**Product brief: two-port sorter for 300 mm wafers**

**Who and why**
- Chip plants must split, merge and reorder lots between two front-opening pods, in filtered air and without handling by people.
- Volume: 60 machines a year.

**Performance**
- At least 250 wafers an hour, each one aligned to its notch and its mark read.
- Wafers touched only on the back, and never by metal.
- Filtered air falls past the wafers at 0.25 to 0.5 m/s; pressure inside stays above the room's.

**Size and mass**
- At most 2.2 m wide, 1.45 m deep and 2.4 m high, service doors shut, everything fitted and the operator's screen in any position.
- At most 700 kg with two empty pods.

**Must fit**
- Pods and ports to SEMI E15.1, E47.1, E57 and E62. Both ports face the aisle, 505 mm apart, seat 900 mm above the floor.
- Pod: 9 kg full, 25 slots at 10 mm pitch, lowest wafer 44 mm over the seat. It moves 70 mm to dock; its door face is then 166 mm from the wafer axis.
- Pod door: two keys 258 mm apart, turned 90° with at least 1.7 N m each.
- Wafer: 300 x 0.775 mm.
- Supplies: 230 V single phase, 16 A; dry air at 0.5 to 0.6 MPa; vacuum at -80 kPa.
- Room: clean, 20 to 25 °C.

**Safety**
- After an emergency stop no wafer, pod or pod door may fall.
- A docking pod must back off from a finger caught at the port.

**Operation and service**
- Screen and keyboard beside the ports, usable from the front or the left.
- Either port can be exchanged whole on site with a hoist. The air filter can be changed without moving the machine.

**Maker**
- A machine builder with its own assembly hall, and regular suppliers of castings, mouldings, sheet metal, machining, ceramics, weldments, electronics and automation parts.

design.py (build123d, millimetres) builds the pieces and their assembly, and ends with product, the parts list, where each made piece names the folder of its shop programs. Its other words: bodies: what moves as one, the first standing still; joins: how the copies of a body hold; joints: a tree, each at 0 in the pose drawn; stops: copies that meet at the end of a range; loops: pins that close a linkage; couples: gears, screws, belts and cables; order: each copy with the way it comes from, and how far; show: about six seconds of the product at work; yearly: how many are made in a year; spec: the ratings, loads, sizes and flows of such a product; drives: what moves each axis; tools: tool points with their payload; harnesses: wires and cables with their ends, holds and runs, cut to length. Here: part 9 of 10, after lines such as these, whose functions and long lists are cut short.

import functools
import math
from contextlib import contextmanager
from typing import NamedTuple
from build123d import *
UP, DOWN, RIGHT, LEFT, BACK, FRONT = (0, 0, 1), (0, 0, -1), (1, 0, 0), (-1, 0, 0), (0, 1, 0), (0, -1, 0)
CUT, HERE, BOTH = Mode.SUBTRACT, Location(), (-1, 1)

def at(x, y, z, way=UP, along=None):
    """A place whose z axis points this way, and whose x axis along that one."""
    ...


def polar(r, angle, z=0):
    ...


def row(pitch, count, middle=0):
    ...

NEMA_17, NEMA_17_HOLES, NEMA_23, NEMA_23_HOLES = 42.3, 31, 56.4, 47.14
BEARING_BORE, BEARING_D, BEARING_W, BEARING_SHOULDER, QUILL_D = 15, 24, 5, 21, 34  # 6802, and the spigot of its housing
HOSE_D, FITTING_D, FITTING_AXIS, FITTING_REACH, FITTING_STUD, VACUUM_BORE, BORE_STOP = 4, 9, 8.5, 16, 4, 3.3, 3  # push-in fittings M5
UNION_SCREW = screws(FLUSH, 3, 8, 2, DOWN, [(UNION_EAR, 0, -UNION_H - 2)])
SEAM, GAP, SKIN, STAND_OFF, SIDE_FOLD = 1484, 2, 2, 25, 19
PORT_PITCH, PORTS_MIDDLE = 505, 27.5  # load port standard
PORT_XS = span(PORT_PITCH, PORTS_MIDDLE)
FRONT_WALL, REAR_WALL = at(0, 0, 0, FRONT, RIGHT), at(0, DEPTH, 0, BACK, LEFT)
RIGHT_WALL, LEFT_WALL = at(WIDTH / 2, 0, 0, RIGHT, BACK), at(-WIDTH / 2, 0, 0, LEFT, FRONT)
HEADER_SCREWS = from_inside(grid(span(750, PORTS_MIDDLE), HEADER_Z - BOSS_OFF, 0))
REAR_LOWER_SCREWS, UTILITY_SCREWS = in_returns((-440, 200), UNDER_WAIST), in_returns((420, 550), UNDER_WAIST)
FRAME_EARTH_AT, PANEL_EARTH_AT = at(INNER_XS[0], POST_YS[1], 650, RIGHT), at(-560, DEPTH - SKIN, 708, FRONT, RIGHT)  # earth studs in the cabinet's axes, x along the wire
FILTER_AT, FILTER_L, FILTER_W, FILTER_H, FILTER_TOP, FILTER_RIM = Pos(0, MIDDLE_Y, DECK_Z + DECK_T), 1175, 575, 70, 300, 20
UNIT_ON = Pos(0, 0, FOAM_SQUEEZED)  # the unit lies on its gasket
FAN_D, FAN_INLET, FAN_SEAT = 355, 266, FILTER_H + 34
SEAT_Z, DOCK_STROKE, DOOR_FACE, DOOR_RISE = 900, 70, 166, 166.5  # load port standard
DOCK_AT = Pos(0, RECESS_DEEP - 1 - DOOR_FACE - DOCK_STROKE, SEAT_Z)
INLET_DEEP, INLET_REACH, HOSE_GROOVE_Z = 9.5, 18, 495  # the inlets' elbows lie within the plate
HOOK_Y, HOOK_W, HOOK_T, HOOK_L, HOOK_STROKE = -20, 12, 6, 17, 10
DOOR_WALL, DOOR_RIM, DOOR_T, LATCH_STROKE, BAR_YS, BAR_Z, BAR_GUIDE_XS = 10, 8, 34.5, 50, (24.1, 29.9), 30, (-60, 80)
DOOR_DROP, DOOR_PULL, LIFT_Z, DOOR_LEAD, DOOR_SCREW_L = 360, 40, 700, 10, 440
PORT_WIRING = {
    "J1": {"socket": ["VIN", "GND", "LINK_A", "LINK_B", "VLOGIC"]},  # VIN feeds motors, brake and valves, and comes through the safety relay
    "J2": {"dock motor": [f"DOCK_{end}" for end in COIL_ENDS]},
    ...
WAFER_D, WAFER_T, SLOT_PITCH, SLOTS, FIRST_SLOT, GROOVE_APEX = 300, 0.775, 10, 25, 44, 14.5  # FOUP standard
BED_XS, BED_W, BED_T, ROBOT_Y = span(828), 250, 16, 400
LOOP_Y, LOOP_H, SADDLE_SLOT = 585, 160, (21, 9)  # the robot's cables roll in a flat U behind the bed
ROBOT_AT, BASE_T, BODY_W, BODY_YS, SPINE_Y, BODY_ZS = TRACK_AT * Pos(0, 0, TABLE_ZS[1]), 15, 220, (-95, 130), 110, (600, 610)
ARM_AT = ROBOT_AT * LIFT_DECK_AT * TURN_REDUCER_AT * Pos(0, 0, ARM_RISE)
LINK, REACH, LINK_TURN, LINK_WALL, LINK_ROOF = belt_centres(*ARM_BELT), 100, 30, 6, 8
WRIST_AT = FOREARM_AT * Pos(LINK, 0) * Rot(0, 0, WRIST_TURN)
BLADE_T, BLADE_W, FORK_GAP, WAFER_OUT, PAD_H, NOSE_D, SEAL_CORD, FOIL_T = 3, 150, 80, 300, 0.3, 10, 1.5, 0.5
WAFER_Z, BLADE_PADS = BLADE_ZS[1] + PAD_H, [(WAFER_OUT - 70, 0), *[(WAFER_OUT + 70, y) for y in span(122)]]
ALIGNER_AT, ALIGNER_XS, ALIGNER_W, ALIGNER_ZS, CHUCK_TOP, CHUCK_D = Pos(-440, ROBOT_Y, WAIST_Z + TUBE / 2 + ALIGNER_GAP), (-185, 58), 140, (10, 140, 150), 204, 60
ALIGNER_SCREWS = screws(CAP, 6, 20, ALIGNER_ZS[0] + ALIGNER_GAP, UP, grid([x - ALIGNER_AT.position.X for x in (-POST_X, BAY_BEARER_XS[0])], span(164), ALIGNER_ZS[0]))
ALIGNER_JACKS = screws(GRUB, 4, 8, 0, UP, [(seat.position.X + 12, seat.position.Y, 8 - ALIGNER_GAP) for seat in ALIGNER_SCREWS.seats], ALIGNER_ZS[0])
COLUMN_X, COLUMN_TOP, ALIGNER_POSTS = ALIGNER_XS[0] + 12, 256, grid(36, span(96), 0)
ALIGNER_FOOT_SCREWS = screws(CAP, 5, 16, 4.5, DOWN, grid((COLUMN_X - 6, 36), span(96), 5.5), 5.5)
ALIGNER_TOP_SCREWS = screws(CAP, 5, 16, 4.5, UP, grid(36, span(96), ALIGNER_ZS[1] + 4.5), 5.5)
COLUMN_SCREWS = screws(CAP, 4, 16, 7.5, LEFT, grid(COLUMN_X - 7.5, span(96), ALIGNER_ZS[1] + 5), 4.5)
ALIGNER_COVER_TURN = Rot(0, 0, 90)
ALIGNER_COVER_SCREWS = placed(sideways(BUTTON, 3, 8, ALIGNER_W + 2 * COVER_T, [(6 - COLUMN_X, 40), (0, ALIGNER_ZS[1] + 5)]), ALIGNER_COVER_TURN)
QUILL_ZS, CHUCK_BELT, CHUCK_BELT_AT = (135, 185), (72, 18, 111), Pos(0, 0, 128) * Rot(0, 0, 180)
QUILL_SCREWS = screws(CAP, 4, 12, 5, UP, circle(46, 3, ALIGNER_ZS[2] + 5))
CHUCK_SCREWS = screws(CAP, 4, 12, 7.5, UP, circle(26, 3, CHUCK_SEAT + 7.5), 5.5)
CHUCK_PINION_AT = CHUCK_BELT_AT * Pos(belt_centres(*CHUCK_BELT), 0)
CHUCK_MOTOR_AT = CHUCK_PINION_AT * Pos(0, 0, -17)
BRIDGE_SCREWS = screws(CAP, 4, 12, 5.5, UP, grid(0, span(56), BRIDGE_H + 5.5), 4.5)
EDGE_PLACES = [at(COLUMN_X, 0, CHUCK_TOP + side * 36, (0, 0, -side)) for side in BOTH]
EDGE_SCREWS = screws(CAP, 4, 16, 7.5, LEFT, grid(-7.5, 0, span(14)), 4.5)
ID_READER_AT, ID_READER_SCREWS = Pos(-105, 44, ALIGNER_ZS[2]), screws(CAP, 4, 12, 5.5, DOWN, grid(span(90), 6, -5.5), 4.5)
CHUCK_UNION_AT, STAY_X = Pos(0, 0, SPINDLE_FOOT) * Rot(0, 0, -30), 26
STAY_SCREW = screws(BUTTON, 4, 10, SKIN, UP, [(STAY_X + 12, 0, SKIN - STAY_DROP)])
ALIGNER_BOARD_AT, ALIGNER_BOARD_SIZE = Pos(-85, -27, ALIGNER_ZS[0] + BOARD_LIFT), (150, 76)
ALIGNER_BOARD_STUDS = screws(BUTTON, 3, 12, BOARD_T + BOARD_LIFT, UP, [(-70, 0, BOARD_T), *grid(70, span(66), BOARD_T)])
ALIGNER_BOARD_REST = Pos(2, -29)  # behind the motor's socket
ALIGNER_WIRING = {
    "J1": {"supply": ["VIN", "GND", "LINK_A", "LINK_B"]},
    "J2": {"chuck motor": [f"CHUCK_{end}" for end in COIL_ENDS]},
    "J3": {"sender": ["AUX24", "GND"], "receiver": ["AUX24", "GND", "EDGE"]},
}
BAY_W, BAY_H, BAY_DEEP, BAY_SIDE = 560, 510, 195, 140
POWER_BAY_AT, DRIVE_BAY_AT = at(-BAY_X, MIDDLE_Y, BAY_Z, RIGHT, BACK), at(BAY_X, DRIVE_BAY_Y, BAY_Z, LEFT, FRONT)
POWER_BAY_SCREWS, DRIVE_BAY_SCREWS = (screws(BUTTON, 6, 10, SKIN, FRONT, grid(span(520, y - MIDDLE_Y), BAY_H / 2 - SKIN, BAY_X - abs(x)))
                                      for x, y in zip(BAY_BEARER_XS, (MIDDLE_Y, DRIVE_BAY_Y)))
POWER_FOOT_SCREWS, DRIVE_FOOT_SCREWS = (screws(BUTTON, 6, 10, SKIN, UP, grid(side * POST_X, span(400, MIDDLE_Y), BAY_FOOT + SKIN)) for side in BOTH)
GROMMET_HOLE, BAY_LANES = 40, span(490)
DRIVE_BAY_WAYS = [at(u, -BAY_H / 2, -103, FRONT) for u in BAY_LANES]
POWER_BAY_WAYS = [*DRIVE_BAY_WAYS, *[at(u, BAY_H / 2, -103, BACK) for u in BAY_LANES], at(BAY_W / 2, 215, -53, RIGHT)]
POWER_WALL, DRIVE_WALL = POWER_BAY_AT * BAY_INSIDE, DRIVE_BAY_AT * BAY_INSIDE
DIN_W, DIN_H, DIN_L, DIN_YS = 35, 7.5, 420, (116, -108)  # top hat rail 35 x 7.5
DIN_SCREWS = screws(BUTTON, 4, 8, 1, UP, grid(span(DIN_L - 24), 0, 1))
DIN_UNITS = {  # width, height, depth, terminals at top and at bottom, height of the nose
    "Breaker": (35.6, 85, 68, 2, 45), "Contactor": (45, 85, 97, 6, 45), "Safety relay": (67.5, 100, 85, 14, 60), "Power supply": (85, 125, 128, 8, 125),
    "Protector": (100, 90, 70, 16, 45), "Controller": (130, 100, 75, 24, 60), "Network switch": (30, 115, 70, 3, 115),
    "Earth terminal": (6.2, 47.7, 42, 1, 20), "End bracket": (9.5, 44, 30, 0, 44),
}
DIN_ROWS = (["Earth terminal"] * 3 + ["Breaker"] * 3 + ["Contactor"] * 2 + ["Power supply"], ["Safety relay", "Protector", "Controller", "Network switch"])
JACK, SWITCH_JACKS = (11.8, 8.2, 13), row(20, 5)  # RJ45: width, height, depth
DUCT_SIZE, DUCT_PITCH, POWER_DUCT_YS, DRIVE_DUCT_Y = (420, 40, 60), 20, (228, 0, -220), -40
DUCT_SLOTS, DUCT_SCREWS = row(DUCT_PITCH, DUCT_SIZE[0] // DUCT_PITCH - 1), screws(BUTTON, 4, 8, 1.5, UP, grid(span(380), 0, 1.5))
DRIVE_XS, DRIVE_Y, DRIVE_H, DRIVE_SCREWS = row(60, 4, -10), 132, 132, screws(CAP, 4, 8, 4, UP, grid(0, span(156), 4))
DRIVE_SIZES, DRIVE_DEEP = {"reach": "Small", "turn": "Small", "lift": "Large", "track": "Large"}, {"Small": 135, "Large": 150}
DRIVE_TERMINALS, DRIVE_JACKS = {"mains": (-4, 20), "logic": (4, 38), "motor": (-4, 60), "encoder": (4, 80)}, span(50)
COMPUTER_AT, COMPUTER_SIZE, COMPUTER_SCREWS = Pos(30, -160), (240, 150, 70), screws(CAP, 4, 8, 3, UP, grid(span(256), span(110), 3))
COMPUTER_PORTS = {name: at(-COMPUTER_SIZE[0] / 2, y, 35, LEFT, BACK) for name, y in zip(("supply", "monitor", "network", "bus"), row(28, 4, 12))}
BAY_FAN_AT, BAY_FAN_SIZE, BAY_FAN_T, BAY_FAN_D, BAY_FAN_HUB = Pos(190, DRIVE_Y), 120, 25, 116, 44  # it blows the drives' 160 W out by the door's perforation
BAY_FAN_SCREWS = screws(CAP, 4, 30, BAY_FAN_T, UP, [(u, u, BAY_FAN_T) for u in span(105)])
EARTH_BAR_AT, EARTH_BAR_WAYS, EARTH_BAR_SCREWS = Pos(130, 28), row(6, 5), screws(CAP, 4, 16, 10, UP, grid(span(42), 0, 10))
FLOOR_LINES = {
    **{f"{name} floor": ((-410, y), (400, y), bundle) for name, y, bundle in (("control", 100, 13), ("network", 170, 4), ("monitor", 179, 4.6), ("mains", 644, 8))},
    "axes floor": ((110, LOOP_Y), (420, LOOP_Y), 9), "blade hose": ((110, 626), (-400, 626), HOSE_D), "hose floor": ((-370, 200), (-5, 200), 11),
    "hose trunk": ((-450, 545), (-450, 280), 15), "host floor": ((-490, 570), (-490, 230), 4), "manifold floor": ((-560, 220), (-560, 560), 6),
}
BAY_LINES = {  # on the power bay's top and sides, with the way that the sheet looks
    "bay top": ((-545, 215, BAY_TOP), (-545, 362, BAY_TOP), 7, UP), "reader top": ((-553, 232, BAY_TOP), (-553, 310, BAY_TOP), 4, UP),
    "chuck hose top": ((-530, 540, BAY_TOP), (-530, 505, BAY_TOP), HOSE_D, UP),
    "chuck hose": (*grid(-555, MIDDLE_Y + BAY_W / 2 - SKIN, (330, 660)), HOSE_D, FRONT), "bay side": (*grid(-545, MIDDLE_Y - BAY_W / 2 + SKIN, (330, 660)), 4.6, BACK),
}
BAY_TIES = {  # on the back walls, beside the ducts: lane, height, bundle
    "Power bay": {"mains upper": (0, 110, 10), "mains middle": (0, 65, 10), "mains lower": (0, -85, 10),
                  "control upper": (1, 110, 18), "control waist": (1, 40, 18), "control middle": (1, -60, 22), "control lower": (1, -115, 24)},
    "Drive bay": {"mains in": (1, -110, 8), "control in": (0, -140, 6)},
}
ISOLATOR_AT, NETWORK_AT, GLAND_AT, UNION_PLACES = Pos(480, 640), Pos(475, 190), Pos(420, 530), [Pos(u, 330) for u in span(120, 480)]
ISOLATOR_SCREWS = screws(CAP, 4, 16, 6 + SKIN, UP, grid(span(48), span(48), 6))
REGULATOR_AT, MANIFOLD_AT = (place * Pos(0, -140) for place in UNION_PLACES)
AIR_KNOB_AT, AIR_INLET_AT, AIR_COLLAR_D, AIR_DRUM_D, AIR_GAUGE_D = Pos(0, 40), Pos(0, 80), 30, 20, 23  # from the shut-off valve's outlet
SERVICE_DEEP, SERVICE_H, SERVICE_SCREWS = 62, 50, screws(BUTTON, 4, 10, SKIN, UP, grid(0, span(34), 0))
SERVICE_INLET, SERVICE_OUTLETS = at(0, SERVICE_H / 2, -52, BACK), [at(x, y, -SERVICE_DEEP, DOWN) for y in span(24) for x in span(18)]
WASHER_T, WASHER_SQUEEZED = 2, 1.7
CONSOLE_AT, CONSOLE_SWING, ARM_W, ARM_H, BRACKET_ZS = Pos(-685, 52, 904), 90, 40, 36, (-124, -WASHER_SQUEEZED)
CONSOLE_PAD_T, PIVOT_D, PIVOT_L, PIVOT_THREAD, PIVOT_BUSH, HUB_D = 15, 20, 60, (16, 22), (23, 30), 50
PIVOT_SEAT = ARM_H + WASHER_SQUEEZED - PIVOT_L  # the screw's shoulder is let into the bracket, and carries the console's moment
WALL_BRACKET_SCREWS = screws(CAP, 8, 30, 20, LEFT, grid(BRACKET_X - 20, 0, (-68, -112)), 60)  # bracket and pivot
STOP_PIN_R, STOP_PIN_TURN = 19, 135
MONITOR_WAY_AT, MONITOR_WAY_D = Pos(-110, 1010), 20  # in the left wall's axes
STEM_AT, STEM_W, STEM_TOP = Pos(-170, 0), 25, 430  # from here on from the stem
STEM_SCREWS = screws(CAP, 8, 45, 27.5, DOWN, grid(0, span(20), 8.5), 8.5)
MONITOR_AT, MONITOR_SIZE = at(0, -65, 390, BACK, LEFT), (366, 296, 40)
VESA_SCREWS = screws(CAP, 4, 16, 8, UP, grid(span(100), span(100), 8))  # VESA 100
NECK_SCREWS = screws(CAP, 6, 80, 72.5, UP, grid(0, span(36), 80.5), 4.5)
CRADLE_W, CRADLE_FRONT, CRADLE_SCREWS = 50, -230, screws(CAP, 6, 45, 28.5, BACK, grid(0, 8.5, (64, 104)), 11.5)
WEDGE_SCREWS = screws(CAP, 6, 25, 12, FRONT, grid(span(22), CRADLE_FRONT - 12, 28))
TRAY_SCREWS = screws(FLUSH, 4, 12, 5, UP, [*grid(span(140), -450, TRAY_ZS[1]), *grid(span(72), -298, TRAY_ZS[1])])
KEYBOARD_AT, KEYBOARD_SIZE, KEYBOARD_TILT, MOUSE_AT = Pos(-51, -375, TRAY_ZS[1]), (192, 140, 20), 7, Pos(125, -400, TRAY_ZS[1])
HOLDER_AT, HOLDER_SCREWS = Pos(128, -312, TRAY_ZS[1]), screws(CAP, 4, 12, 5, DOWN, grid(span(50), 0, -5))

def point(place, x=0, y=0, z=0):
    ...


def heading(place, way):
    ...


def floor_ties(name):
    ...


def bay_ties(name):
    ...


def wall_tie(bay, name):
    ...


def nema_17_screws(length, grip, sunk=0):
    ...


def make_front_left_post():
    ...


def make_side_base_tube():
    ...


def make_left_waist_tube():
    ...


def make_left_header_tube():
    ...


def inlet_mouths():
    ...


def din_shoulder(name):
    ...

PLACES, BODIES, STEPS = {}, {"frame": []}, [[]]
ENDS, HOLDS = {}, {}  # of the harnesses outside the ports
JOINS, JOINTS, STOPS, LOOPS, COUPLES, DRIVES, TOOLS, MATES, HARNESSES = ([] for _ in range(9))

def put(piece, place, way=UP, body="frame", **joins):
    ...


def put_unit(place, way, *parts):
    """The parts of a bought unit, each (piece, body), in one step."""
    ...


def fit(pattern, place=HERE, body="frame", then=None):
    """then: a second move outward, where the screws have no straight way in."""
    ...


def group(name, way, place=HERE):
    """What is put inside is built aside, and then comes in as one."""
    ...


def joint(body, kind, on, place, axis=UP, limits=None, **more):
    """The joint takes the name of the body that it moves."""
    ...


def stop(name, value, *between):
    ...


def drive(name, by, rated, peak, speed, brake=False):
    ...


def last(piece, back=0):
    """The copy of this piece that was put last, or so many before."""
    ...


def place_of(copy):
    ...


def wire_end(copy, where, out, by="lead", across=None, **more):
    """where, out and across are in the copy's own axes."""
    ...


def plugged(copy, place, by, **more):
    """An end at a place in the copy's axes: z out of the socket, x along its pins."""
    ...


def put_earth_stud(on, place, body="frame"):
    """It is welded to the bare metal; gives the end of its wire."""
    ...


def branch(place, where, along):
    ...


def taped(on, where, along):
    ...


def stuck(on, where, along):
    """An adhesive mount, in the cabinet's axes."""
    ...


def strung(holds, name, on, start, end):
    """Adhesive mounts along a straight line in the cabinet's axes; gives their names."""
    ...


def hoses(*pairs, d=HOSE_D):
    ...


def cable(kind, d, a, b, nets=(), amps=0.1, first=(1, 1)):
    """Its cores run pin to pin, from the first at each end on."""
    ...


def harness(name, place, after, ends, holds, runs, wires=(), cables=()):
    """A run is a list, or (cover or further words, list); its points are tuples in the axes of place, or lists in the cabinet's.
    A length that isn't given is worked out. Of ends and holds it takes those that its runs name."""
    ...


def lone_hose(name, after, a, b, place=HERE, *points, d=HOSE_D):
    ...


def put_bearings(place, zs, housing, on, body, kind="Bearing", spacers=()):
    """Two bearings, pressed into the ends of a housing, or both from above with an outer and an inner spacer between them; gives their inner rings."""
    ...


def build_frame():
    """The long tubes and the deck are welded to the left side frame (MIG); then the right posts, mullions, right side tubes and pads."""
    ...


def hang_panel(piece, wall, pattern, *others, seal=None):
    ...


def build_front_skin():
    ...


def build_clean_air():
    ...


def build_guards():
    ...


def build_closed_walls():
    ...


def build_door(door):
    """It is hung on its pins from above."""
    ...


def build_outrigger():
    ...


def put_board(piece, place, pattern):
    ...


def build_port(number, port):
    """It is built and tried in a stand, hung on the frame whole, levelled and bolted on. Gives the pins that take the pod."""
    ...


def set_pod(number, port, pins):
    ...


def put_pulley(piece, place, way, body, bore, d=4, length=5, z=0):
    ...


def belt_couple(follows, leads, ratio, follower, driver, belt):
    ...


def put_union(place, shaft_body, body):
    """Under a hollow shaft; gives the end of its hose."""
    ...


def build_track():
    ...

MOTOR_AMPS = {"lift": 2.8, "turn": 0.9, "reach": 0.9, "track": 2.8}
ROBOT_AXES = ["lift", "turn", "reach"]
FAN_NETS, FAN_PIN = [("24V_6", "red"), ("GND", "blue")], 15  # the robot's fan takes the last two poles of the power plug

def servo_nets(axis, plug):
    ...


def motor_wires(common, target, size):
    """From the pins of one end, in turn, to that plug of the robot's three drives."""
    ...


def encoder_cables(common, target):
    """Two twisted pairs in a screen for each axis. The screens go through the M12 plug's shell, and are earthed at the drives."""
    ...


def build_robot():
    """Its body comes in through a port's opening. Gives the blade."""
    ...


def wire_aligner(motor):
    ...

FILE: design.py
def build_aligner():
    here, motor_at = ALIGNER_AT, ALIGNER_AT * CHUCK_MOTOR_AT
    with group("aligner", LEFT):
        put("Aligner top", here, None)
        quill = put("Chuck quill", here)
        fit(QUILL_SCREWS, here)
        put("Chuck spindle", here, body="chuck", press=put_bearings(here, QUILL_ZS, quill, "frame", "chuck"))
        chuck = put("Chuck", here, body="chuck")
        fit(CHUCK_SCREWS, here, "chuck")
        pulley = put_pulley("Chuck pulley", here, DOWN, "chuck", BEARING_BORE, z=CHUCK_BELT_AT.position.Z)
        with group("chuck motor", DOWN):
            put("Chuck motor bridge", motor_at, None)
            motor = put_unit(motor_at, DOWN, ("Chuck motor", "frame"), ("Chuck motor shaft", "chuck motor"))
            fit(nema_17_screws(10, 6), motor_at)
            pinion = put_pulley("Chuck pinion", here * CHUCK_PINION_AT, UP, "chuck motor", 5, 3, 4)
            belt = put("Chuck belt", here * CHUCK_BELT_AT)
        fit(BRIDGE_SCREWS, motor_at)
        put("Mark reader", here * ID_READER_AT)
        fit(ID_READER_SCREWS, here * ID_READER_AT)
        put("Aligner column", here, LEFT)
        fit(COLUMN_SCREWS, here)
        for post, place in zip(ALIGNER_POSTS, EDGE_PLACES):
            put("Aligner post", here * Pos(*post), DOWN)
            put("Edge sensor", here * place, tuple(heading(place.inverse(), FRONT)))
            fit(EDGE_SCREWS, here * place)
        fit(ALIGNER_TOP_SCREWS, here)
        ENDS["chuck"] = put_union(here * CHUCK_UNION_AT, "chuck", "frame")
        put("Union stay", here * CHUCK_UNION_AT, DOWN)
        fit(UNION_SCREW, here * CHUCK_UNION_AT)
        with group("aligner base", DOWN):
            put("Board rest", here * ALIGNER_BOARD_AT * ALIGNER_BOARD_REST, glue=put("Aligner base", here, None))
            put_board("Aligner board", here * ALIGNER_BOARD_AT, ALIGNER_BOARD_STUDS)
        fit(ALIGNER_FOOT_SCREWS, here)
        fit(STAY_SCREW, here * CHUCK_UNION_AT, then=(100, 0, 0))
        wire_aligner(motor[0])
    fit(ALIGNER_JACKS, here)
    fit(ALIGNER_SCREWS, here)
    joint("chuck", "hinge", "frame", here * Pos(0, 0, sum(QUILL_ZS) / 2))
    joint("chuck motor", "hinge", "frame", motor_at)
    belt_couple("chuck motor", "chuck", CHUCK_BELT[0] / CHUCK_BELT[1], pinion, pulley, belt)
    drive("chuck", motor, 1.2, 1.6, 360)
    MATES.append([chuck, "centre chuck 60", point(here, z=CHUCK_TOP), list(UP)])
    TOOLS.append({"on": chuck, "at": point(here, z=CHUCK_TOP), "payload_kg": 0.13})


def put_duct(place):
    put("Duct", place)
    fit(DUCT_SCREWS, place)


def build_bays():
    with group("power bay", LEFT):
        bay = put("Power bay", POWER_BAY_AT, None)
        for y, units in zip(DIN_YS, DIN_ROWS):
            rail, x = put("Din rail", POWER_WALL * Pos(0, y)), 24 - DIN_L / 2
            fit(DIN_SCREWS, POWER_WALL * Pos(0, y))
            for unit in ("End bracket", *units, "End bracket"):
                put(unit, POWER_WALL * Pos(x + DIN_UNITS[unit][0] / 2, y), snap=rail)
                x += DIN_UNITS[unit][0]
        for y in POWER_DUCT_YS:
            put_duct(POWER_WALL * Pos(0, y))
    fit(POWER_BAY_SCREWS, POWER_BAY_AT)
    fit(POWER_FOOT_SCREWS)
    for place in POWER_BAY_WAYS:
        put("Bay grommet", POWER_BAY_AT * place, [(0, 0, -8), tuple(300 * v for v in heading(place.inverse(), DOWN))], snap=bay)
    with group("drive bay", [(-80, 0, 0), (0, 0, -10), (0, 800, 0)]):  # from the rear, and then outward onto its rail
        bay = put("Drive bay", DRIVE_BAY_AT, None)
        for place in DRIVE_BAY_WAYS:
            put("Bay grommet", DRIVE_BAY_AT * place, snap=bay)
        for x, (axis, size) in zip(DRIVE_XS, DRIVE_SIZES.items()):
            unit = put(f"{size} drive", DRIVE_WALL * Pos(x, DRIVE_Y))
            fit(DRIVE_SCREWS, DRIVE_WALL * Pos(x, DRIVE_Y))
            ENDS.update({f"{axis} drive {name}": plugged(unit, at(u, -DRIVE_H / 2 - 8, z, FRONT, RIGHT), "ferrule", pitch=4.5, fitted_in_place=True) for name, (u, z) in DRIVE_TERMINALS.items()})
            ENDS.update({f"{axis} bus {k}": plugged(unit, Pos(0, y, DRIVE_DEEP[size]), "RJ45", keyed="labels") for k, y in enumerate(DRIVE_JACKS)})
        computer = put("Computer", DRIVE_WALL * COMPUTER_AT)
        fit(COMPUTER_SCREWS, DRIVE_WALL * COMPUTER_AT)
        ENDS.update({f"computer {name}": plugged(computer, place, by, keyed="labels") for (name, place), by in zip(COMPUTER_PORTS.items(), ("ferrule", "USB-C", "RJ45", "RJ45"))})
        put_duct(DRIVE_WALL * Pos(0, DRIVE_DUCT_Y))
        ENDS["earth bar"] = wire_end(put("Earth bar", DRIVE_WALL * EARTH_BAR_AT), (0, -5, 4), FRONT, "ferrule", RIGHT, pitch=6, fitted_in_place=True)
        fit(EARTH_BAR_SCREWS, DRIVE_WALL * EARTH_BAR_AT)
        fan = put_unit(DRIVE_WALL * BAY_FAN_AT, UP, ("Bay fan", "frame"), ("Bay fan rotor", "bay fan"))
        fit(BAY_FAN_SCREWS, DRIVE_WALL * BAY_FAN_AT)
        for name, x in (("bay fan", -40), ("fan outlet", -51)):  # its terminals loop through
            ENDS[name] = wire_end(fan[0], (x, -BAY_FAN_SIZE / 2, BAY_FAN_T - 4), FRONT, "spring", RIGHT, pitch=3.5, fitted_in_place=True)
    fit(DRIVE_BAY_SCREWS, DRIVE_BAY_AT)
    fit(DRIVE_FOOT_SCREWS, then=(100, -80, 0))  # past the jamb's step
    for piece, ties in BAY_TIES.items():
        for name, (*_, bundle) in ties.items():
            tied(name, piece, [PLACES[piece][0] * wall_tie(piece, name)], bundle)
    joint("bay fan", "hinge", "frame", DRIVE_WALL * BAY_FAN_AT * Pos(0, 0, BAY_FAN_T / 2))
    drive("bay fan", fan, 0.007, 0.01, 13200)

def build_utility_panel():
    switch, valve_at = REAR_WALL * ISOLATOR_AT, REAR_WALL * UNION_PLACES[0]
    with group("utility panel", BACK):
        ENDS["panel earth"] = put_earth_stud(put("Utility panel", REAR_WALL, None), PANEL_EARTH_AT)
        put("Isolator body", switch, DOWN)
        put_unit(switch, UP, ("Isolator plate", "frame"), ("Isolator knob", "main switch"))
        fit(ISOLATOR_SCREWS, switch)
        for body, lock, place in (("Mains gland", "Gland nut", GLAND_AT), ("Network socket", "Socket nut", NETWORK_AT), ("Hose union", "Union nut", UNION_PLACES[1])):
            put(body, REAR_WALL * place)
            put(lock, REAR_WALL * place, DOWN)
        valve, _ = put_unit(valve_at, DOWN, ("Air valve", "frame"), ("Air valve knob", "air valve"))
        put("Union nut", valve_at * AIR_INLET_AT * at(0, 0, -SKIN, DOWN), DOWN)
        for piece, place, union in (("Air regulator", REGULATOR_AT, valve), ("Vacuum manifold", MANIFOLD_AT, last("Hose union"))):
            unit = put(piece, REAR_WALL * place, DOWN)
            fit(SERVICE_SCREWS, REAR_WALL * place)
            lone_hose(f"{piece} inlet", unit, wire_end(union, (0, 0, -22), DOWN, "fitting"), plugged(unit, SERVICE_INLET, "fitting"), REAR_WALL * place, 143, (0, 100, -61), d=8)
    fit(UTILITY_SCREWS, REAR_WALL)
    joint("main switch", "hinge", "frame", switch, UP, (0, 60))
    joint("air valve", "hinge", "frame", valve_at * AIR_KNOB_AT, UP, (0, 90))


def build_console():
    here, stem, body = CONSOLE_AT, CONSOLE_AT * STEM_AT, "console"
    bracket = put("Wall bracket", here, LEFT)
    fit(WALL_BRACKET_SCREWS, here)
    pin = put("Stop pin", here * Pos(*polar(STOP_PIN_R, STOP_PIN_TURN, BRACKET_ZS[1] - 12)), press=bracket)
    put("Friction washer", here * Pos(0, 0, -WASHER_SQUEEZED / 2))
    with group("console arm", UP):
        arm = put("Console arm", here, None, body)
        put("Pivot bush", here, body=body, press=arm)
    washer = put("Friction washer", here * Pos(0, 0, ARM_H + WASHER_SQUEEZED / 2))
    put("Pivot screw", here * Pos(0, 0, PIVOT_SEAT), [(0, 0, PIVOT_L + PIVOT_THREAD[1] + 10)])
    for piece, place, way, pattern in (("Console stem", stem, UP, STEM_SCREWS), ("Tray cradle", stem, FRONT, CRADLE_SCREWS), ("Tray wedge", stem, FRONT, WEDGE_SCREWS),
                                       ("Keyboard tray", stem, UP, TRAY_SCREWS), ("Mouse holder", stem * HOLDER_AT, UP, HOLDER_SCREWS)):
        put(piece, place, way, body)
        fit(pattern, place, body)
    put("Monitor neck", stem * MONITOR_AT, DOWN, body)
    plate = put("Monitor plate", stem * MONITOR_AT, DOWN, body)
    fit(NECK_SCREWS, stem * MONITOR_AT, body)
    put("Monitor", stem * MONITOR_AT, DOWN, body)
    fit(VESA_SCREWS, stem * MONITOR_AT, body)
    put("Keyboard", stem * KEYBOARD_AT, body=body, rests="Keyboard tray-1")
    put("Mouse", stem * MOUSE_AT, body=body, rests="Keyboard tray-1")
    joint(body, "hinge", "frame", here * Pos(0, 0, ARM_H / 2), UP, (-CONSOLE_SWING, 0), holds_by=[washer, arm])
    for value in (-CONSOLE_SWING, 0):
        stop(body, value, arm, pin)
    MATES.append([plate, "VESA 100"])


def terminals(copy, side, first, count):
    """So many screw terminals of a rail unit, at its top (1) or bottom (-1), from the first on."""
    unit = copy.rpartition("-")[0]
    w, h, _, ways, _ = DIN_UNITS[unit]
    x = sum(row(w / ways, ways)[first - 1:first - 1 + count]) / count
    return wire_end(copy, (x, side * h / 2, din_shoulder(unit) - 13), (0, side, 0), "ferrule", RIGHT, pitch=round(w / ways, 1), fitted_in_place=True)


def clamped(copy, where, out, across):
    """The spring terminals of a unit, wired once the cable is threaded."""
    return wire_end(copy, where, out, "spring", across, pitch=2.5, fitted_in_place=True)


def ducted(name, duct, lane, ends, outlet):
    """Each end goes by the nearest slot into the duct, and there along a lane (y, z) toward the outlet: -1 or 1 along x. The last hold takes the name."""
    place, stops, runs = place_of(duct), {}, []
    for end in ends:
        x, y, _ = point(place.inverse(), *ENDS[end]["at"])
        slot = min(DUCT_SLOTS, key=lambda s: abs(s - x))
        passing = stops.setdefault(slot + outlet * 1.5 * DUCT_PITCH, [])
        layer = len(passing) // 2  # a slot takes two wires abreast
        passing.append([end, point(place, slot, math.copysign(DUCT_SIZE[1] / 2, y), lane[1] + 6 * layer)])
    order = sorted(stops, key=lambda x: outlet * x)
    if len(stops[order[0]]) == 1:
        stops[order[1]].append([*stops[order[0]][0], point(place, order.pop(0), *lane)])
    names = [*(f"{name} {k}" for k in range(1, len(order))), name]
    for hold, x in zip(names, order):
        HOLDS[hold] = branch(place, (x, *lane), (outlet, 0, 0))
        runs += [[*run, hold] for run in stops[x]]
    return runs + [({"in": duct}, names)] * (len(names) > 1)


def tied(name, sheet, places, bundle):
    """Cable ties on these bridges of a sheet; gives their names."""
    names = [f"{name} {k}" for k in range(1, len(places) + 1)] if len(places) > 1 else [name]
    HOLDS.update({hold: {"tie": last(sheet), **branch(place, (0, 0, bundle / 2), RIGHT)} for hold, place in zip(names, places)})
    return names


def on_floor(name):
    return tied(name, "Floor plate", floor_ties(name), FLOOR_LINES[name][2])


def on_bay(name):
    return tied(name, "Power bay", bay_ties(name), BAY_LINES[name][2])


def chain(nets, size, amps, *stops):
    """Wires that loop from stop to stop: (end, first pin). nets: (name, colour)."""
    return [[net, f"{a}.{i + k}", f"{b}.{j + k}", f"{size} {colour}", amps] for (a, i), (b, j) in zip(stops, stops[1:]) for k, (net, colour) in enumerate(nets)]


def wire_mains(after):
    switch, gland, fan_box = last("Isolator body"), last("Mains gland"), last("Fan box")
    ENDS.update({"supply": wire_end(gland, (0, 0, 30), DOWN, "open"), "jacket": {"by": "strip", **branch(place_of(gland), (0, 0, -18), DOWN)},
                 "fan unit": wire_end(fan_box, (15 - FILTER_L / 2, 0, FILTER_TOP - 7), LEFT, "ferrule", BACK, pitch=5),
                 "fan control": wire_end(fan_box, (50 - FILTER_L / 2, 0, FILTER_TOP - 16.2), DOWN, "ferrule", BACK, pitch=5),
                 "fan motor": wire_end(last("Fan motor"), (-45, 0, FAN_SEAT + 8), LEFT)})
    for side, word in zip(BOTH, ("foot", "head")):
        ENDS[f"switch {word}"] = wire_end(switch, (0, side * 29, -38), (0, side, 0), "ferrule", RIGHT, pitch=14)
        for name, unit, count, ways in (("earth", "Earth terminal", 3, 1), ("breaker", "Breaker", 3, 2), ("contactor", "Contactor", 2, 2)):
            ENDS.update({f"{name} {k} {word}": terminals(f"{unit}-{k}", side, 1, ways) for k in range(1, count + 1)})
    ENDS["24 V supply"] = terminals(last("Power supply"), 1, 1, 3)
    ENDS.update({"drives from": {"by": "strip", **branch(POWER_WALL, (-245, -160, 32), (0, -0.8, 0.6))}, "drives to": {"by": "strip", **branch(DRIVE_WALL, (245, -195, 60), (0, 0.75, -0.65))},
                 "fan from": {"by": "strip", **branch(POWER_WALL, (-240, 175, 62), (0, 0.75, 0.65))}})
    HOLDS.update({"behind gland": branch(HERE, (-428, 680, 560), UP), "over switch": branch(HERE, (-480, 662, 708), FRONT), "mains top": branch(POWER_WALL, (-252, 213, 45), RIGHT),
                  "mains fork": branch(POWER_WALL, (-244, 32, 7), BACK), "by switch": taped(switch, (-31.5, 5, -40), BACK)})
    floor = on_floor("mains floor")
    post = strung(HOLDS, "fan post", last("Rear left post"), (-590, 651.5, 900), (-590, 651.5, 1360))
    box = strung(HOLDS, "fan box", fan_box, (-591, 610, 1600), (-591, 420, 1750))
    bridge = strung(HOLDS, "fan bridge", last("Fan bridge"), *[point(FILTER_AT * UNIT_ON, x, 0, FAN_SEAT + 3) for x in (-520, -120)])
    HOLDS["box wall"] = taped(fan_box, (4.2 - FILTER_L / 2, 0, 195), DOWN)
    units = ("earth 1", "earth 2", "earth 3", "breaker 1", "breaker 2", "breaker 3", "contactor 1", "contactor 2")
    heads, feet = ([f"{name} {word}" for name in units] for word in ("head", "foot"))
    drives = [f"{axis} drive mains" for axis in reversed(DRIVE_SIZES)]
    runs = [["supply", 48, "jacket"], ("sleeve", ["jacket", "behind gland", "switch foot"]), ("sleeve", ["behind gland", "by switch", [-448, 690, 690], [-465, 686, 714], "over switch"]),
            ["frame earth", [-550, 682, 698], [-505, 684, 708], "over switch"], ["panel earth", [-500, 708, 712], "over switch"],
            ("sleeve", ["switch head", "over switch", "mains top", "mains top duct"]),
            ("sleeve", ["mains top", (-232, 185, 25), "mains upper", "mains middle", "mains fork", (-225, 7, 16), "mains middle duct"]),
            *ducted("mains top duct", "Duct-1", (0, 35), [*heads, "24 V supply"], -1), *ducted("mains middle duct", "Duct-2", (6, 20), feet, -1),
            ("sleeve", ["mains fork", "mains lower", "drives from"]),
            ["drives from", (-245, -235, 96), (-245, -290, 101), [-495, 636, 130], *floor, [495, 636, 130], [522, 626, 210], [521, 626, 255], "drives to"],
            ("sleeve", ["drives to", "mains in", point(DRIVE_WALL, 215, -46, 16), "drive mains"]),
            *ducted("drive mains", "Duct-4", (-8, 16), [*drives, "earth bar"], 1),
            ("sleeve", ["mains upper", "fan from"]), ["fan from", (-245, 235, 98), (-245, 285, 101), *post, [-603, 620, 1450], [-603, 620, 1525], *box, [-612, 378, 1790], "fan unit"]]
    pair = lambda k: [(f"L{k}", "brown"), (f"N{k}", "blue")]
    earth = [("PE", "green-yellow")]
    wires = [*chain(pair(""), "2.5 mm2", 14, ("jacket", 1), ("switch foot", 1)), *chain(earth, "2.5 mm2", 0, ("jacket", 3), ("earth 1 head", 1)),
             *chain(pair(0), "2.5 mm2", 12, ("switch head", 1), *[(f"breaker {k} head", 1) for k in (1, 2, 3)]), *chain(earth, "2.5 mm2", 0, ("earth 2 head", 1), ("frame earth", 1)),
             *chain(earth, "2.5 mm2", 0, ("earth 3 foot", 1), ("panel earth", 1)),
             *chain(pair(1), "1.5 mm2", 7.4, ("breaker 1 foot", 1), ("contactor 1 foot", 1)), *chain(pair(11), "1.5 mm2", 7.4, ("contactor 1 head", 1), ("contactor 2 head", 1)),
             *chain(pair(12), "1.5 mm2", 7.4, ("contactor 2 foot", 1), ("drives from", 1)), *chain(earth, "1.5 mm2", 0, ("earth 1 foot", 1), ("drives from", 3)),
             *chain(pair(12), "1.5 mm2", 7.4, ("drives to", 1), *[(end, 1) for end in drives]), *chain(earth, "1.5 mm2", 0, ("drives to", 3), ("earth bar", 5)),
             *[wire for k, end in enumerate(drives, 1) for wire in chain(earth, "1.5 mm2", 0, ("earth bar", k), (end, 3))],
             *chain(pair(2), "1.5 mm2", 0.8, ("breaker 2 foot", 1), ("fan from", 1)), *chain(earth, "1.5 mm2", 0, ("earth 2 foot", 1), ("fan from", 3)),
             *chain(pair(3), "1.5 mm2", 2.4, ("breaker 3 foot", 1), ("24 V supply", 1)), *chain(earth, "1.5 mm2", 0, ("earth 3 head", 1), ("24 V supply", 3))]
    cables = [cable("3x2.5 rubber mains cable", 11.5, "supply", "jacket", ("L", "N", "PE"), 14), cable("3x1.5 mains cable", 6.7, "drives from", "drives to", ("L12", "N12", "PE"), 7.4),
              cable("3x1.5 mains cable", 6.7, "fan from", "fan unit", ("L2", "N2", "PE"), 0.8)]
    harness("Mains", POWER_WALL, after, ENDS, HOLDS, runs, wires, cables)
    harness("Fan lead", HERE, fan_box, ENDS, HOLDS, [["fan control", "box wall", *bridge, "fan motor"]],
            cables=[cable("3x0.75 mains cable", 6, "fan control", "fan motor", ("FAN_L", "FAN_N", "PE"), 0.8)])


def wire_axes(after):
    """Two cables and a hose, bonded flat, follow the robot along its track."""
    ENDS.update({"blade valve": plugged(last("Vacuum manifold"), SERVICE_OUTLETS[2], "fitting"),
                 "power jacket": {"by": "strip", **branch(DRIVE_WALL, (237, -170, 102), BACK)}, "signal jacket": {"by": "strip", **branch(DRIVE_WALL, (250, -170, 110), BACK)}})
    HOLDS.update({"behind spine": branch(ROBOT_AT, (45, 200, 200), DOWN), "power fork": branch(DRIVE_WALL, (236, -120, 90), (0, 0.9, -0.4)),
                  "signal fork": branch(DRIVE_WALL, (252, -110, 98), (0, 0.9, -0.4))})
    floor, back = on_floor("axes floor"), on_floor("blade hose")
    runs = [["power plug", (43, 268, 385), (44, 245, 290), "behind spine"], ["signal plug", (43, 228, 318), "behind spine"], ["spine outside", "behind spine"],
            ("ties", ["behind spine", (20, 188, 96), "loop head"]), ("bonded", ["loop head", 640, [-170, LOOP_Y, 276], [-258, LOOP_Y, 196], [-170, LOOP_Y, 117], "loop foot", *floor]),
            [floor[0], [160, 605, 114], *back, [-480, 600, 150], [-528, 625, 195], "blade valve"],
            [floor[-1], [505, 595, 150], [531, 610, 240], "power jacket", "power fork"], ("ties", ["power fork", point(DRIVE_WALL, 215, -52, 50), "drive motors"]),
            [floor[-1], [510, 603, 140], [539, 621, 240], "signal jacket", "signal fork"], ("ties", ["signal fork", point(DRIVE_WALL, 222, -36, 50), "drive encoders"]),
            ["track motor", [510, 430, 226], [518, 568, 190], [523, 611, 240], [522, 606, 330], "power fork"],
            ["track encoder", [532, 430, 222], [545, 568, 180], [531, 621, 240], [528, 628, 330], "signal fork"],
            *ducted("drive motors", "Duct-4", (-8, 42), [*(f"{axis} drive motor" for axis in DRIVE_SIZES), "fan outlet"], 1),
            *ducted("drive encoders", "Duct-4", (6, 50), [f"{axis} drive encoder" for axis in DRIVE_SIZES], 1)]
    nets = {plug: [net for axis in ROBOT_AXES for net in servo_nets(axis, plug)] for plug in ("motor", "encoder")}
    cables = [cable("16x0.5 screened robot cable", 9, "power plug", "power jacket", nets["motor"] + [net for net, _ in FAN_NETS], 1.5),
              cable("6x2x0.14 screened robot cable", 7, "signal plug", "signal jacket", nets["encoder"]),
              cable("4x0.5 screened cable", 6, "track drive motor", "track motor", servo_nets("track", "motor"), MOTOR_AMPS["track"]),
              cable("2x2x0.14 screened cable", 4.5, "track drive encoder", "track encoder", servo_nets("track", "encoder")), *hoses(("blade valve", "spine outside"))]
    wires = motor_wires("power jacket", "drive motor", "0.5 mm2") + chain(FAN_NETS, "0.5 mm2", 0.1, ("power jacket", FAN_PIN), ("fan outlet", 1))
    cables += encoder_cables("signal jacket", "drive encoder")
    harness("Axes", ROBOT_AT, after, ENDS, HOLDS, runs, wires, cables)


LINK_NETS, PORT_NETS, CONTACT_NETS = ALIGNER_WIRING["J1"]["supply"], PORT_WIRING["J1"]["socket"], ("11", "12", "21", "22")
FIELD_CABLES = {  # what it serves: rail unit, side, first terminal, nets, mm2, amps
    "stop button": ("Safety relay", -1, 1, [f"STOP_{n}" for n in CONTACT_NETS], 0.25, 0.02),
    "lower switch": ("Safety relay", -1, 5, [f"LOWER_{n}" for n in CONTACT_NETS], 0.25, 0.02),
    "upper switch": ("Safety relay", -1, 9, [f"UPPER_{n}" for n in CONTACT_NETS], 0.25, 0.02),
    "computer supply": ("Protector", -1, 1, ("24V_5", "GND"), 0.75, 2.7),
    "lamp": ("Protector", -1, 9, ("24V_7", "GND"), 0.5, 1.4),
    "port 1": ("Controller", -1, 1, PORT_NETS, 0.5, 2.6),
    "port 2": ("Controller", -1, 6, PORT_NETS, 0.5, 2.6),
    "aligner": ("Controller", -1, 11, LINK_NETS, 0.5, 1.2),
    "tower": ("Controller", -1, 15, ("RED", "GND", "GREEN", "AMBER"), 0.25, 0.1),
    "ionizer": ("Controller", -1, 19, ("ION_ON", "GND", "ION_GOOD"), 0.25, 0.4),
    "display": ("Controller", -1, 22, ("24V_1", "GND", "PRESSURE"), 0.25, 0.05),
    "manifold": ("Controller", 1, 17, ("24V_1", "GND", "BLADE_ON", "CHUCK_ON", "BLADE_HOLDS", "CHUCK_HOLDS"), 0.25, 0.1),
    "air switch": ("Controller", 1, 23, ("24V_1", "AIR_GOOD"), 0.25, 0.02),
}


def wire_control(after):
    """All 24 V: inside the bays single wires, beyond them cables."""
    left, right = last("Left header tube"), last("Right header tube")
    ENDS.update({f"to {name}": terminals(last(unit), side, first, len(nets)) for name, (unit, side, first, nets, *_) in FIELD_CABLES.items()})
    inside = {"24 V": terminals(last("Power supply"), -1, 1, 2), "protector in": terminals(last("Protector"), 1, 15, 2), "channels": terminals(last("Protector"), 1, 7, 8),
              "more channels": terminals(last("Protector"), 1, 1, 4), "controller in": terminals(last("Controller"), 1, 1, 9), "safety": terminals(last("Safety relay"), 1, 1, 8),
              "safety contacts": terminals(last("Safety relay"), 1, 9, 6),
              "network supply": terminals(last("Network switch"), 1, 1, 2), **{f"coil {k}": terminals(f"Contactor-{k}", -1, 3, 4) for k in (1, 2)}}
    ENDS.update(inside)
    ENDS.update({f"port {k}": plugged(f"Port socket-{k}", Pos(0, 0, 15), "M12 5") for k in (1, 2)})
    ENDS.update({"stop button": wire_end(last("Emergency contacts"), (0, -19, -35), FRONT, "ferrule", RIGHT, pitch=4.5),
                 "lower switch": clamped("Door switch-1", (0, 39, 6.5 - STAND_OFF), BACK, RIGHT), "upper switch": clamped("Door switch-2", (0, 39, 6.5 - STAND_OFF), BACK, RIGHT),
                 "lamp": clamped(last("Cabinet lamp"), (-520, 0, -18), LEFT, BACK), "ionizer": clamped(last("Ionizer bar"), (-530, 0, -30), LEFT, BACK),
                 "tower": clamped(last("Tower body"), (0, 0, 0), DOWN, RIGHT), "display": wire_end(last("Pressure display"), (0, 0, 0), DOWN, "JST PH 3", RIGHT, fitted_in_place=True),
                 "manifold": wire_end(last("Vacuum manifold"), (18, 0, -SERVICE_DEEP), DOWN), "air switch": wire_end(last("Air regulator"), (0, 14, -SERVICE_DEEP), DOWN)})
    HOLDS.update({"over bay": branch(HERE, (-530, 115, 775), UP), "under bay": branch(HERE, (-528, 113, 205), DOWN),
                  "control fork": branch(POWER_WALL, (BAY_LANES[1], -155, 12), BACK),
                  "post head": stuck(last("Front right post"), (586, 77.5, 1410), DOWN), "under header": stuck(right, (590, 550, 1457), BACK)})
    for name, part in (("stop button", "@lower door"), ("lower switch", "Door switch-1"), ("upper switch", "Door switch-2"), ("tower", last("Tower body"))):
        ENDS[name]["after"] = part
    floor = on_floor("control floor")
    side = on_floor("manifold floor")
    riser = strung(HOLDS, "riser", last("Left mullion"), (-530, 73, 900), (-530, 73, 1390))
    front = strung(HOLDS, "front header", last("Front header tube"), (-450, 81, 1480), (500, 81, 1480))
    lefts, rights = strung(HOLDS, "left header", left, (-571, 150, 1480), (-571, 500, 1480)), strung(HOLDS, "right header", right, (571, 150, 1480), (571, 440, 1480))
    post = strung(HOLDS, "tower post", last("Front right post"), (572.5, 45, 1600), (572.5, 45, 1670))
    jamb = strung(HOLDS, "jamb", last("Rear right post"), (585, 652.5, 1390), (585, 652.5, 1340))
    upper_jamb = strung(HOLDS, "upper jamb", last("Rear right post"), (594, 652.5, 1565), (594, 652.5, 1620))
    lid = on_bay("bay top")
    drives = [*(f"{axis} drive logic" for axis in DRIVE_SIZES), "bay fan"]
    runs = [*ducted("control middle duct", "Duct-2", (-6, 42), [*inside, "to manifold", "to air switch"], 1),
            *ducted("control lower duct", "Duct-3", (-9, 35), [f"to {name}" for name, (_, edge, *_) in FIELD_CABLES.items() if edge < 0], 1),
            ["control middle duct", (232, -22, 22), "control middle"], ["control lower duct", (225, -212, 25), "control fork", 40, "control lower", "control middle"],
            ("ties", ["control middle", "control waist", "control upper", (250, 235, 98), "over bay"]),
            ["control fork", (250, -198, 48), (252, -235, 94), "under bay", [-510, 104, 142], *floor, [515, 104, 150], [527, 121, 240], "control in"],
            ["under bay", [-545, 145, 130], *side, "manifold"], [side[-1], [-525, 596, 150], [-445, 612, 200], "air switch"],
            ["control in", point(DRIVE_WALL, -218, -105, 20), point(DRIVE_WALL, -172, -172, 33), "computer supply"],
            ["control in", point(DRIVE_WALL, -222, -45, 20), "drive logic"],
            *ducted("drive logic", "Duct-4", (8, 28), drives, -1),
            [floor[0], [-395, 115, 160], [-380, 118, 255], "port 1"], [floor[3], [70, 108, 132], [122, 118, 250], "port 2"],
            ["over bay", [-537, 140, 805], *lid, 235, [-538, 432, 785], [-536, 434, 830], [-535, 415, 880], "aligner"],
            ["over bay", *riser, [-505, 84, 1455], *front], [riser[-1], [-548, 95, 1450], *lefts, [-565, 560, 1450], "lamp"], [lefts[0], [-570, 192, 1445], "ionizer"],
            [riser[-1], [-570, 100, 1420], [-603, 115, 1465], [-603, 115, 1515], [-622, 100, 1555], [-630, 68, 1558], "display"],
            [front[-2], [415, 82, 1448], [446, 60, 1435], [450, 50, 1470], [450, 50, 1515], [520, 47, 1560], *post, [572, 20, 1712], "tower"],
            [front[-1], [562, 86, 1458], "post head", "by hinge", 250, [596, 92, 1210], [632, 108, 1200], "on door", "stop button"],
            [front[-1], [553, 98, 1480], *rights, [571, 495, 1458], "under header"], ["under header", [588, 620, 1445], *jamb, [603, 645, 1298], [630, 652, 1300], "lower switch"],
            ["under header", [598, 598, 1436], [603, 620, 1470], [603, 620, 1525], *upper_jamb, [598, 645, 1660], [622, 648, 1676], [631, 670, 1664], "upper switch"]]
    plus = lambda k: [(f"24V{k}", "red"), ("GND", "blue")]
    wires = [*chain(plus(""), "4 mm2", 14, ("24 V", 1), ("protector in", 1)),
             *chain(plus("_1"), "0.5 mm2", 2.3, ("channels", 1), ("controller in", 1)),
             *[wire for k, amps in enumerate((2.6, 2.6, 1.2), 1) for wire in (
                 [f"24V_{k + 1}", f"channels.{2 * k + 1}", f"safety contacts.{2 * k - 1}", "0.5 mm2 red", amps],
                 [f"MOTION_{k}", f"safety contacts.{2 * k}", f"controller in.{2 * k + 1}", "0.5 mm2 orange", amps],
                 ["GND", f"channels.{2 * k + 2}", f"controller in.{2 * k + 2}", "0.5 mm2 blue", amps])],
             *chain(plus("_6"), "0.5 mm2", 1.5, *[(end, 1) for end in drives]),
             *chain(plus("_8"), "0.5 mm2", 1, ("more channels", 3), ("safety", 1), ("network supply", 1)),
             *[[net, a, b, f"0.5 mm2 {colour}", 0.4] for net, a, b, colour in (
                 ("COIL_1", "safety.3", "coil 1.1", "orange"), ("COIL_2", "safety.4", "coil 2.1", "orange"), ("GND", "safety.5", "coil 1.2", "blue"), ("GND", "coil 1.2", "coil 2.2", "blue"),
                 ("MIRROR_1", "safety.6", "coil 1.3", "white"), ("MIRROR_2", "coil 1.4", "coil 2.3", "white"), ("MIRROR_3", "coil 2.4", "safety.7", "white"),
                 ("SAFE", "safety.8", "controller in.9", "grey"))]]
    cables = [cable(f"{math.ceil(len(nets) / 2)}x2x{size} screened cable" if "LINK_A" in nets else f"{len(nets)}x{size} cable", round(2.6 + 1.7 * math.sqrt(len(nets) * size), 1), f"to {name}", name, nets, amps)
              for name, (*_, nets, size, amps) in FIELD_CABLES.items()]
    cables.append(cable("2x0.5 cable", 4.3, "more channels", drives[0], ("24V_6", "GND"), 1.5))
    harness("Control", POWER_WALL, after, ENDS, HOLDS, runs, wires, cables)


def patch(name, after, *run, place=POWER_WALL, kind="Cat6 patch cable", d=4, amps=0.1):
    harness(name, place, after, ENDS, HOLDS, [list(run)], cables=[cable(kind, d, run[0], run[-1], amps=amps)])


def wire_network(after):
    """The switch joins host, computer, controller and mark reader; the drives hang on the computer in a line."""
    for unit, name, ys in (("Network switch", "jack", SWITCH_JACKS), ("Controller", "controller jack", [0])):
        ENDS.update({f"{name} {k}": plugged(last(unit), Pos(0, y, DIN_H + DIN_UNITS[unit][2]), "RJ45", keyed="labels") for k, y in enumerate(ys, 1)})
    ENDS["host"] = wire_end(last("Network socket"), (0, 0, -30), DOWN, "RJ45", RIGHT)
    patch("Host line", after, "host", *on_floor("host floor"), [-520, 140, 160], (236, -255, 100), (195, -175, 135), "jack 1")
    patch("Computer line", after, "jack 2", (205, -150, 145), (243, -255, 111), [-520, 128, 165], [-460, 160, 122], *on_floor("network floor"),
          [475, 160, 122], [525, 143, 165], [536, 134, 240], [510, 168, 340], "computer network")
    patch("Controller line", after, "jack 3", (95, -108, 150), "controller jack 1")
    side = strung(HOLDS, "reader side", last("Power bay"), *[point(POWER_WALL, BAY_W / 2 - SKIN - 2.2, y, 96) for y in (45, 145)])
    patch("Reader line", after, "jack 5", (185, -60, 136), (255, -20, 112), *side, (237, 255, 96), [-540, 160, 785], *on_bay("reader top"),
          [-535, 441, 790], [-540, 445, 860], "mark reader", amps=0.2)
    HOLDS.update({"on lid": taped("Duct lid-1", (-155, 0, DUCT_SIZE[2] + 3.5), BACK), "on drive": taped("Small drive-1", (-22, -58, 105), (0, 0.3, 0.95))})
    HOLDS["on lid"]["after"] = "Duct lid-1"
    patch("Drive line", after, "computer bus", (-148, -90, 52), "on lid", "on drive", (-116, 88, 175), "reach bus 0", place=DRIVE_WALL)
    for k, (a, b) in enumerate(zip(DRIVE_SIZES, list(DRIVE_SIZES)[1:])):
        jack = (k + 1) % 2
        patch(f"Drive link {k + 1}", after, f"{a} bus {jack}", (sum(DRIVE_XS[k:k + 2]) / 2, DRIVE_Y + DRIVE_JACKS[jack], DRIVE_DEEP[DRIVE_SIZES[b]] + 50), f"{b} bus {jack}", place=DRIVE_WALL)


def wire_monitor(after):
    arm, monitor = last("Console arm"), last("Monitor")
    ENDS["monitor"] = wire_end(monitor, (-75, -30, 0), UP, "USB-C", RIGHT)
    HOLDS["on arm"] = {"tie": arm, **branch(CONSOLE_AT, (-70, 0, ARM_H + 2.3), LEFT)}
    stem = strung(HOLDS, "on stem", last("Console stem"), *[point(CONSOLE_AT * STEM_AT, STEM_W / 2 + 2.3, 0, z) for z in (100, 260)])
    side = on_bay("bay side")
    for spot in (ENDS["monitor"], *[HOLDS[name] for name in ("on arm", *stem)]):
        spot["after"] = monitor
    patch("Monitor line", after, "computer monitor", [500, 178, 315], [524, 136, 240], [505, 153, 150], *on_floor("monitor floor")[::-1], [-505, 140, 150],
          [-520, 121, 240], *side, [-541, 123, 750], [-535, 125, 800], "monitor mullion", [-540, 104, 1005], [-650, 110, 1010], [-688, 80, 985], "on arm", [-820, 52, 958], *stem,
          [-800, 48, 1240], "monitor", kind="USB-C cable", d=4.6, amps=0.9)


def lay_hoses(after):
    """Air and vacuum to both ports, and vacuum to the chuck."""
    regulator, manifold = last("Air regulator"), last("Vacuum manifold")
    trunk, across = on_floor("hose trunk"), on_floor("hose floor")
    risers = [f"hose riser {k}" for k in (1, 2)]
    HOLDS.update({riser: stuck(last(f"{side} mullion"), (x, 45, 380), UP) for riser, side, x in zip(risers, ("Left", "Middle"), (-424.5, 73))})
    runs, pairs = [trunk, [trunk[-1], [-425, 160, 140], [-405, 95, 220], [-417, 52, 310], risers[0]], [trunk[-1], *across, [65, 165, 160], [73, 75, 290], risers[1]]], []
    for k, riser in enumerate(risers, 1):
        for medium, unit, mouth in zip(("air", "vacuum"), (regulator, manifold), inlet_mouths()):
            a, b = f"{medium} outlet {k}", f"port {k} {medium}"
            ENDS[a], ENDS[b] = plugged(unit, SERVICE_OUTLETS[k - 1], "fitting"), plugged(f"Valve block-{k}", mouth, "fitting")
            x = ENDS[b]["at"][0]
            HOLDS[f"{b} groove"] = stuck(f"Port plate-{k}", (x, INLET_DEEP, HOSE_GROOVE_Z + 50), UP)
            runs += [[a, trunk[0]], [riser, (x - 5, 26, HOSE_GROOVE_Z - 5), f"{b} groove", b]]
            pairs.append((a, b))
    harness("Port hoses", HERE, after, ENDS, HOLDS, runs, cables=hoses(*pairs, d=6))
    ENDS["chuck valve"] = plugged(manifold, SERVICE_OUTLETS[3], "fitting")
    side, lid = on_bay("chuck hose"), on_bay("chuck hose top")
    HOLDS["under belt"] = stuck(last("Chuck motor"), point(ALIGNER_AT * CHUCK_MOTOR_AT, 12, NEMA_17 / 2 + HOSE_D / 2, -22), (0.6, 0, 0.8))
    run = ["chuck valve", (-545, 625, 208), (-540, 612, 245), *side, (-540, 608, 750), (-535, 585, 775), *lid, (-522, 442, 795), (-526, 438, 850), "under belt", "chuck"]
    harness("Chuck hose", HERE, after, ENDS, HOLDS, [run], cables=hoses(("chuck valve", "chuck")))


def build_sorter():
    ports = {number: Pos(x, 0) for number, x in enumerate(PORT_XS, 1)}
    build_frame()
    build_track()
    blade = build_robot()
    build_front_skin()
    build_aligner()
    build_bays()
    build_clean_air()
    put("Wafer", WRIST_AT * Pos(WAFER_OUT, 0, WAFER_Z), [(0, 0, 20), (-900, 0, 0)], "wrist", rests=blade)
    pins = {number: build_port(number, port) for number, port in ports.items()}
    hang_panel("Header strip", FRONT_WALL, HEADER_SCREWS, seal="Header seal")
    build_utility_panel()
    put("Duct lid", DRIVE_WALL * Pos(0, DRIVE_DUCT_Y))
    build_door("lower door")
    build_door("upper door")
    for y in POWER_DUCT_YS:
        put("Duct lid", POWER_WALL * Pos(0, y))
    put("Aligner cover", ALIGNER_AT * ALIGNER_COVER_TURN, [(0, 0, 260), (0, 600, 0)])
    fit(ALIGNER_COVER_SCREWS, ALIGNER_AT, then=(-600, 0, 0))
    build_guards()
    build_closed_walls()
    put("Monitor grommet", LEFT_WALL * MONITOR_WAY_AT, snap=last("Left middle panel"))
    build_outrigger()
    build_console()
    for lay in (wire_mains, wire_axes, wire_control, wire_network, wire_monitor, lay_hoses):
        lay("@utility panel")
    for number, port in ports.items():
        set_pod(number, port, pins[number])
        stop(f"clamp {number}", HOOK_STROKE, f"Pod hook-{number}", last("Pod shell"))


build_sorter()


def reach_for(distance):
    """The shoulder's turn that brings the wafer's centre so far from the mast."""
    return round(LINK_TURN + math.degrees(math.asin((distance - WAFER_OUT) / (2 * LINK))), 2)


SLOT_LIFT = SEAT_Z + FIRST_SLOT + 12 * SLOT_PITCH - ARM_AT.position.Z - WAFER_Z
CHUCK_LIFT = ALIGNER_AT.position.Z + CHUCK_TOP - ARM_AT.position.Z - WAFER_Z
SHOW = [
    {"move": {"clamp 1": HOOK_STROKE, "clamp 2": HOOK_STROKE, "turn": -90}, "seconds": 0.6},
    {"move": {"dock 1": DOCK_STROKE, "dock 2": DOCK_STROKE, "reach": reach_for(PORTS_MIDDLE - ALIGNER_AT.position.X)}, "seconds": 1},
    {"move": {"lift": CHUCK_LIFT, "latch 1": LATCH_STROKE, "latch 2": LATCH_STROKE}, "seconds": 0.5},
    {"move": {"chuck": 180, "fan": 360}, "seconds": 0.5},
    {"move": {"lift": 0}, "seconds": 0.2},
    {"move": {"door pull 1": DOOR_PULL, "door pull 2": DOOR_PULL, "reach": 0}, "seconds": 0.5},
    {"move": {"door lift 1": -DOOR_DROP, "door lift 2": -DOOR_DROP, "turn": 0, "track": PORT_PITCH / 2, "lift": SLOT_LIFT + 3}, "seconds": 2.4},
    {"move": {"reach": reach_for(ROBOT_Y - DOCK_AT.position.Y - DOCK_STROKE)}, "seconds": 0.8},
    {"move": {"lift": SLOT_LIFT}, "seconds": 0.3},
]

if __name__ == "__main__":
    assembly = Compound(children=[
        *[place * make_front_left_post() for place in PLACES["Front left post"]],  # Front left post
        *[place * make_side_base_tube() for place in PLACES["Side base tube"]],  # Side base tube
        *[place * make_left_waist_tube() for place in PLACES["Left waist tube"]],  # Left waist tube
        *[place * make_left_header_tube() for place in PLACES["Left header tube"]],  # Left header tube
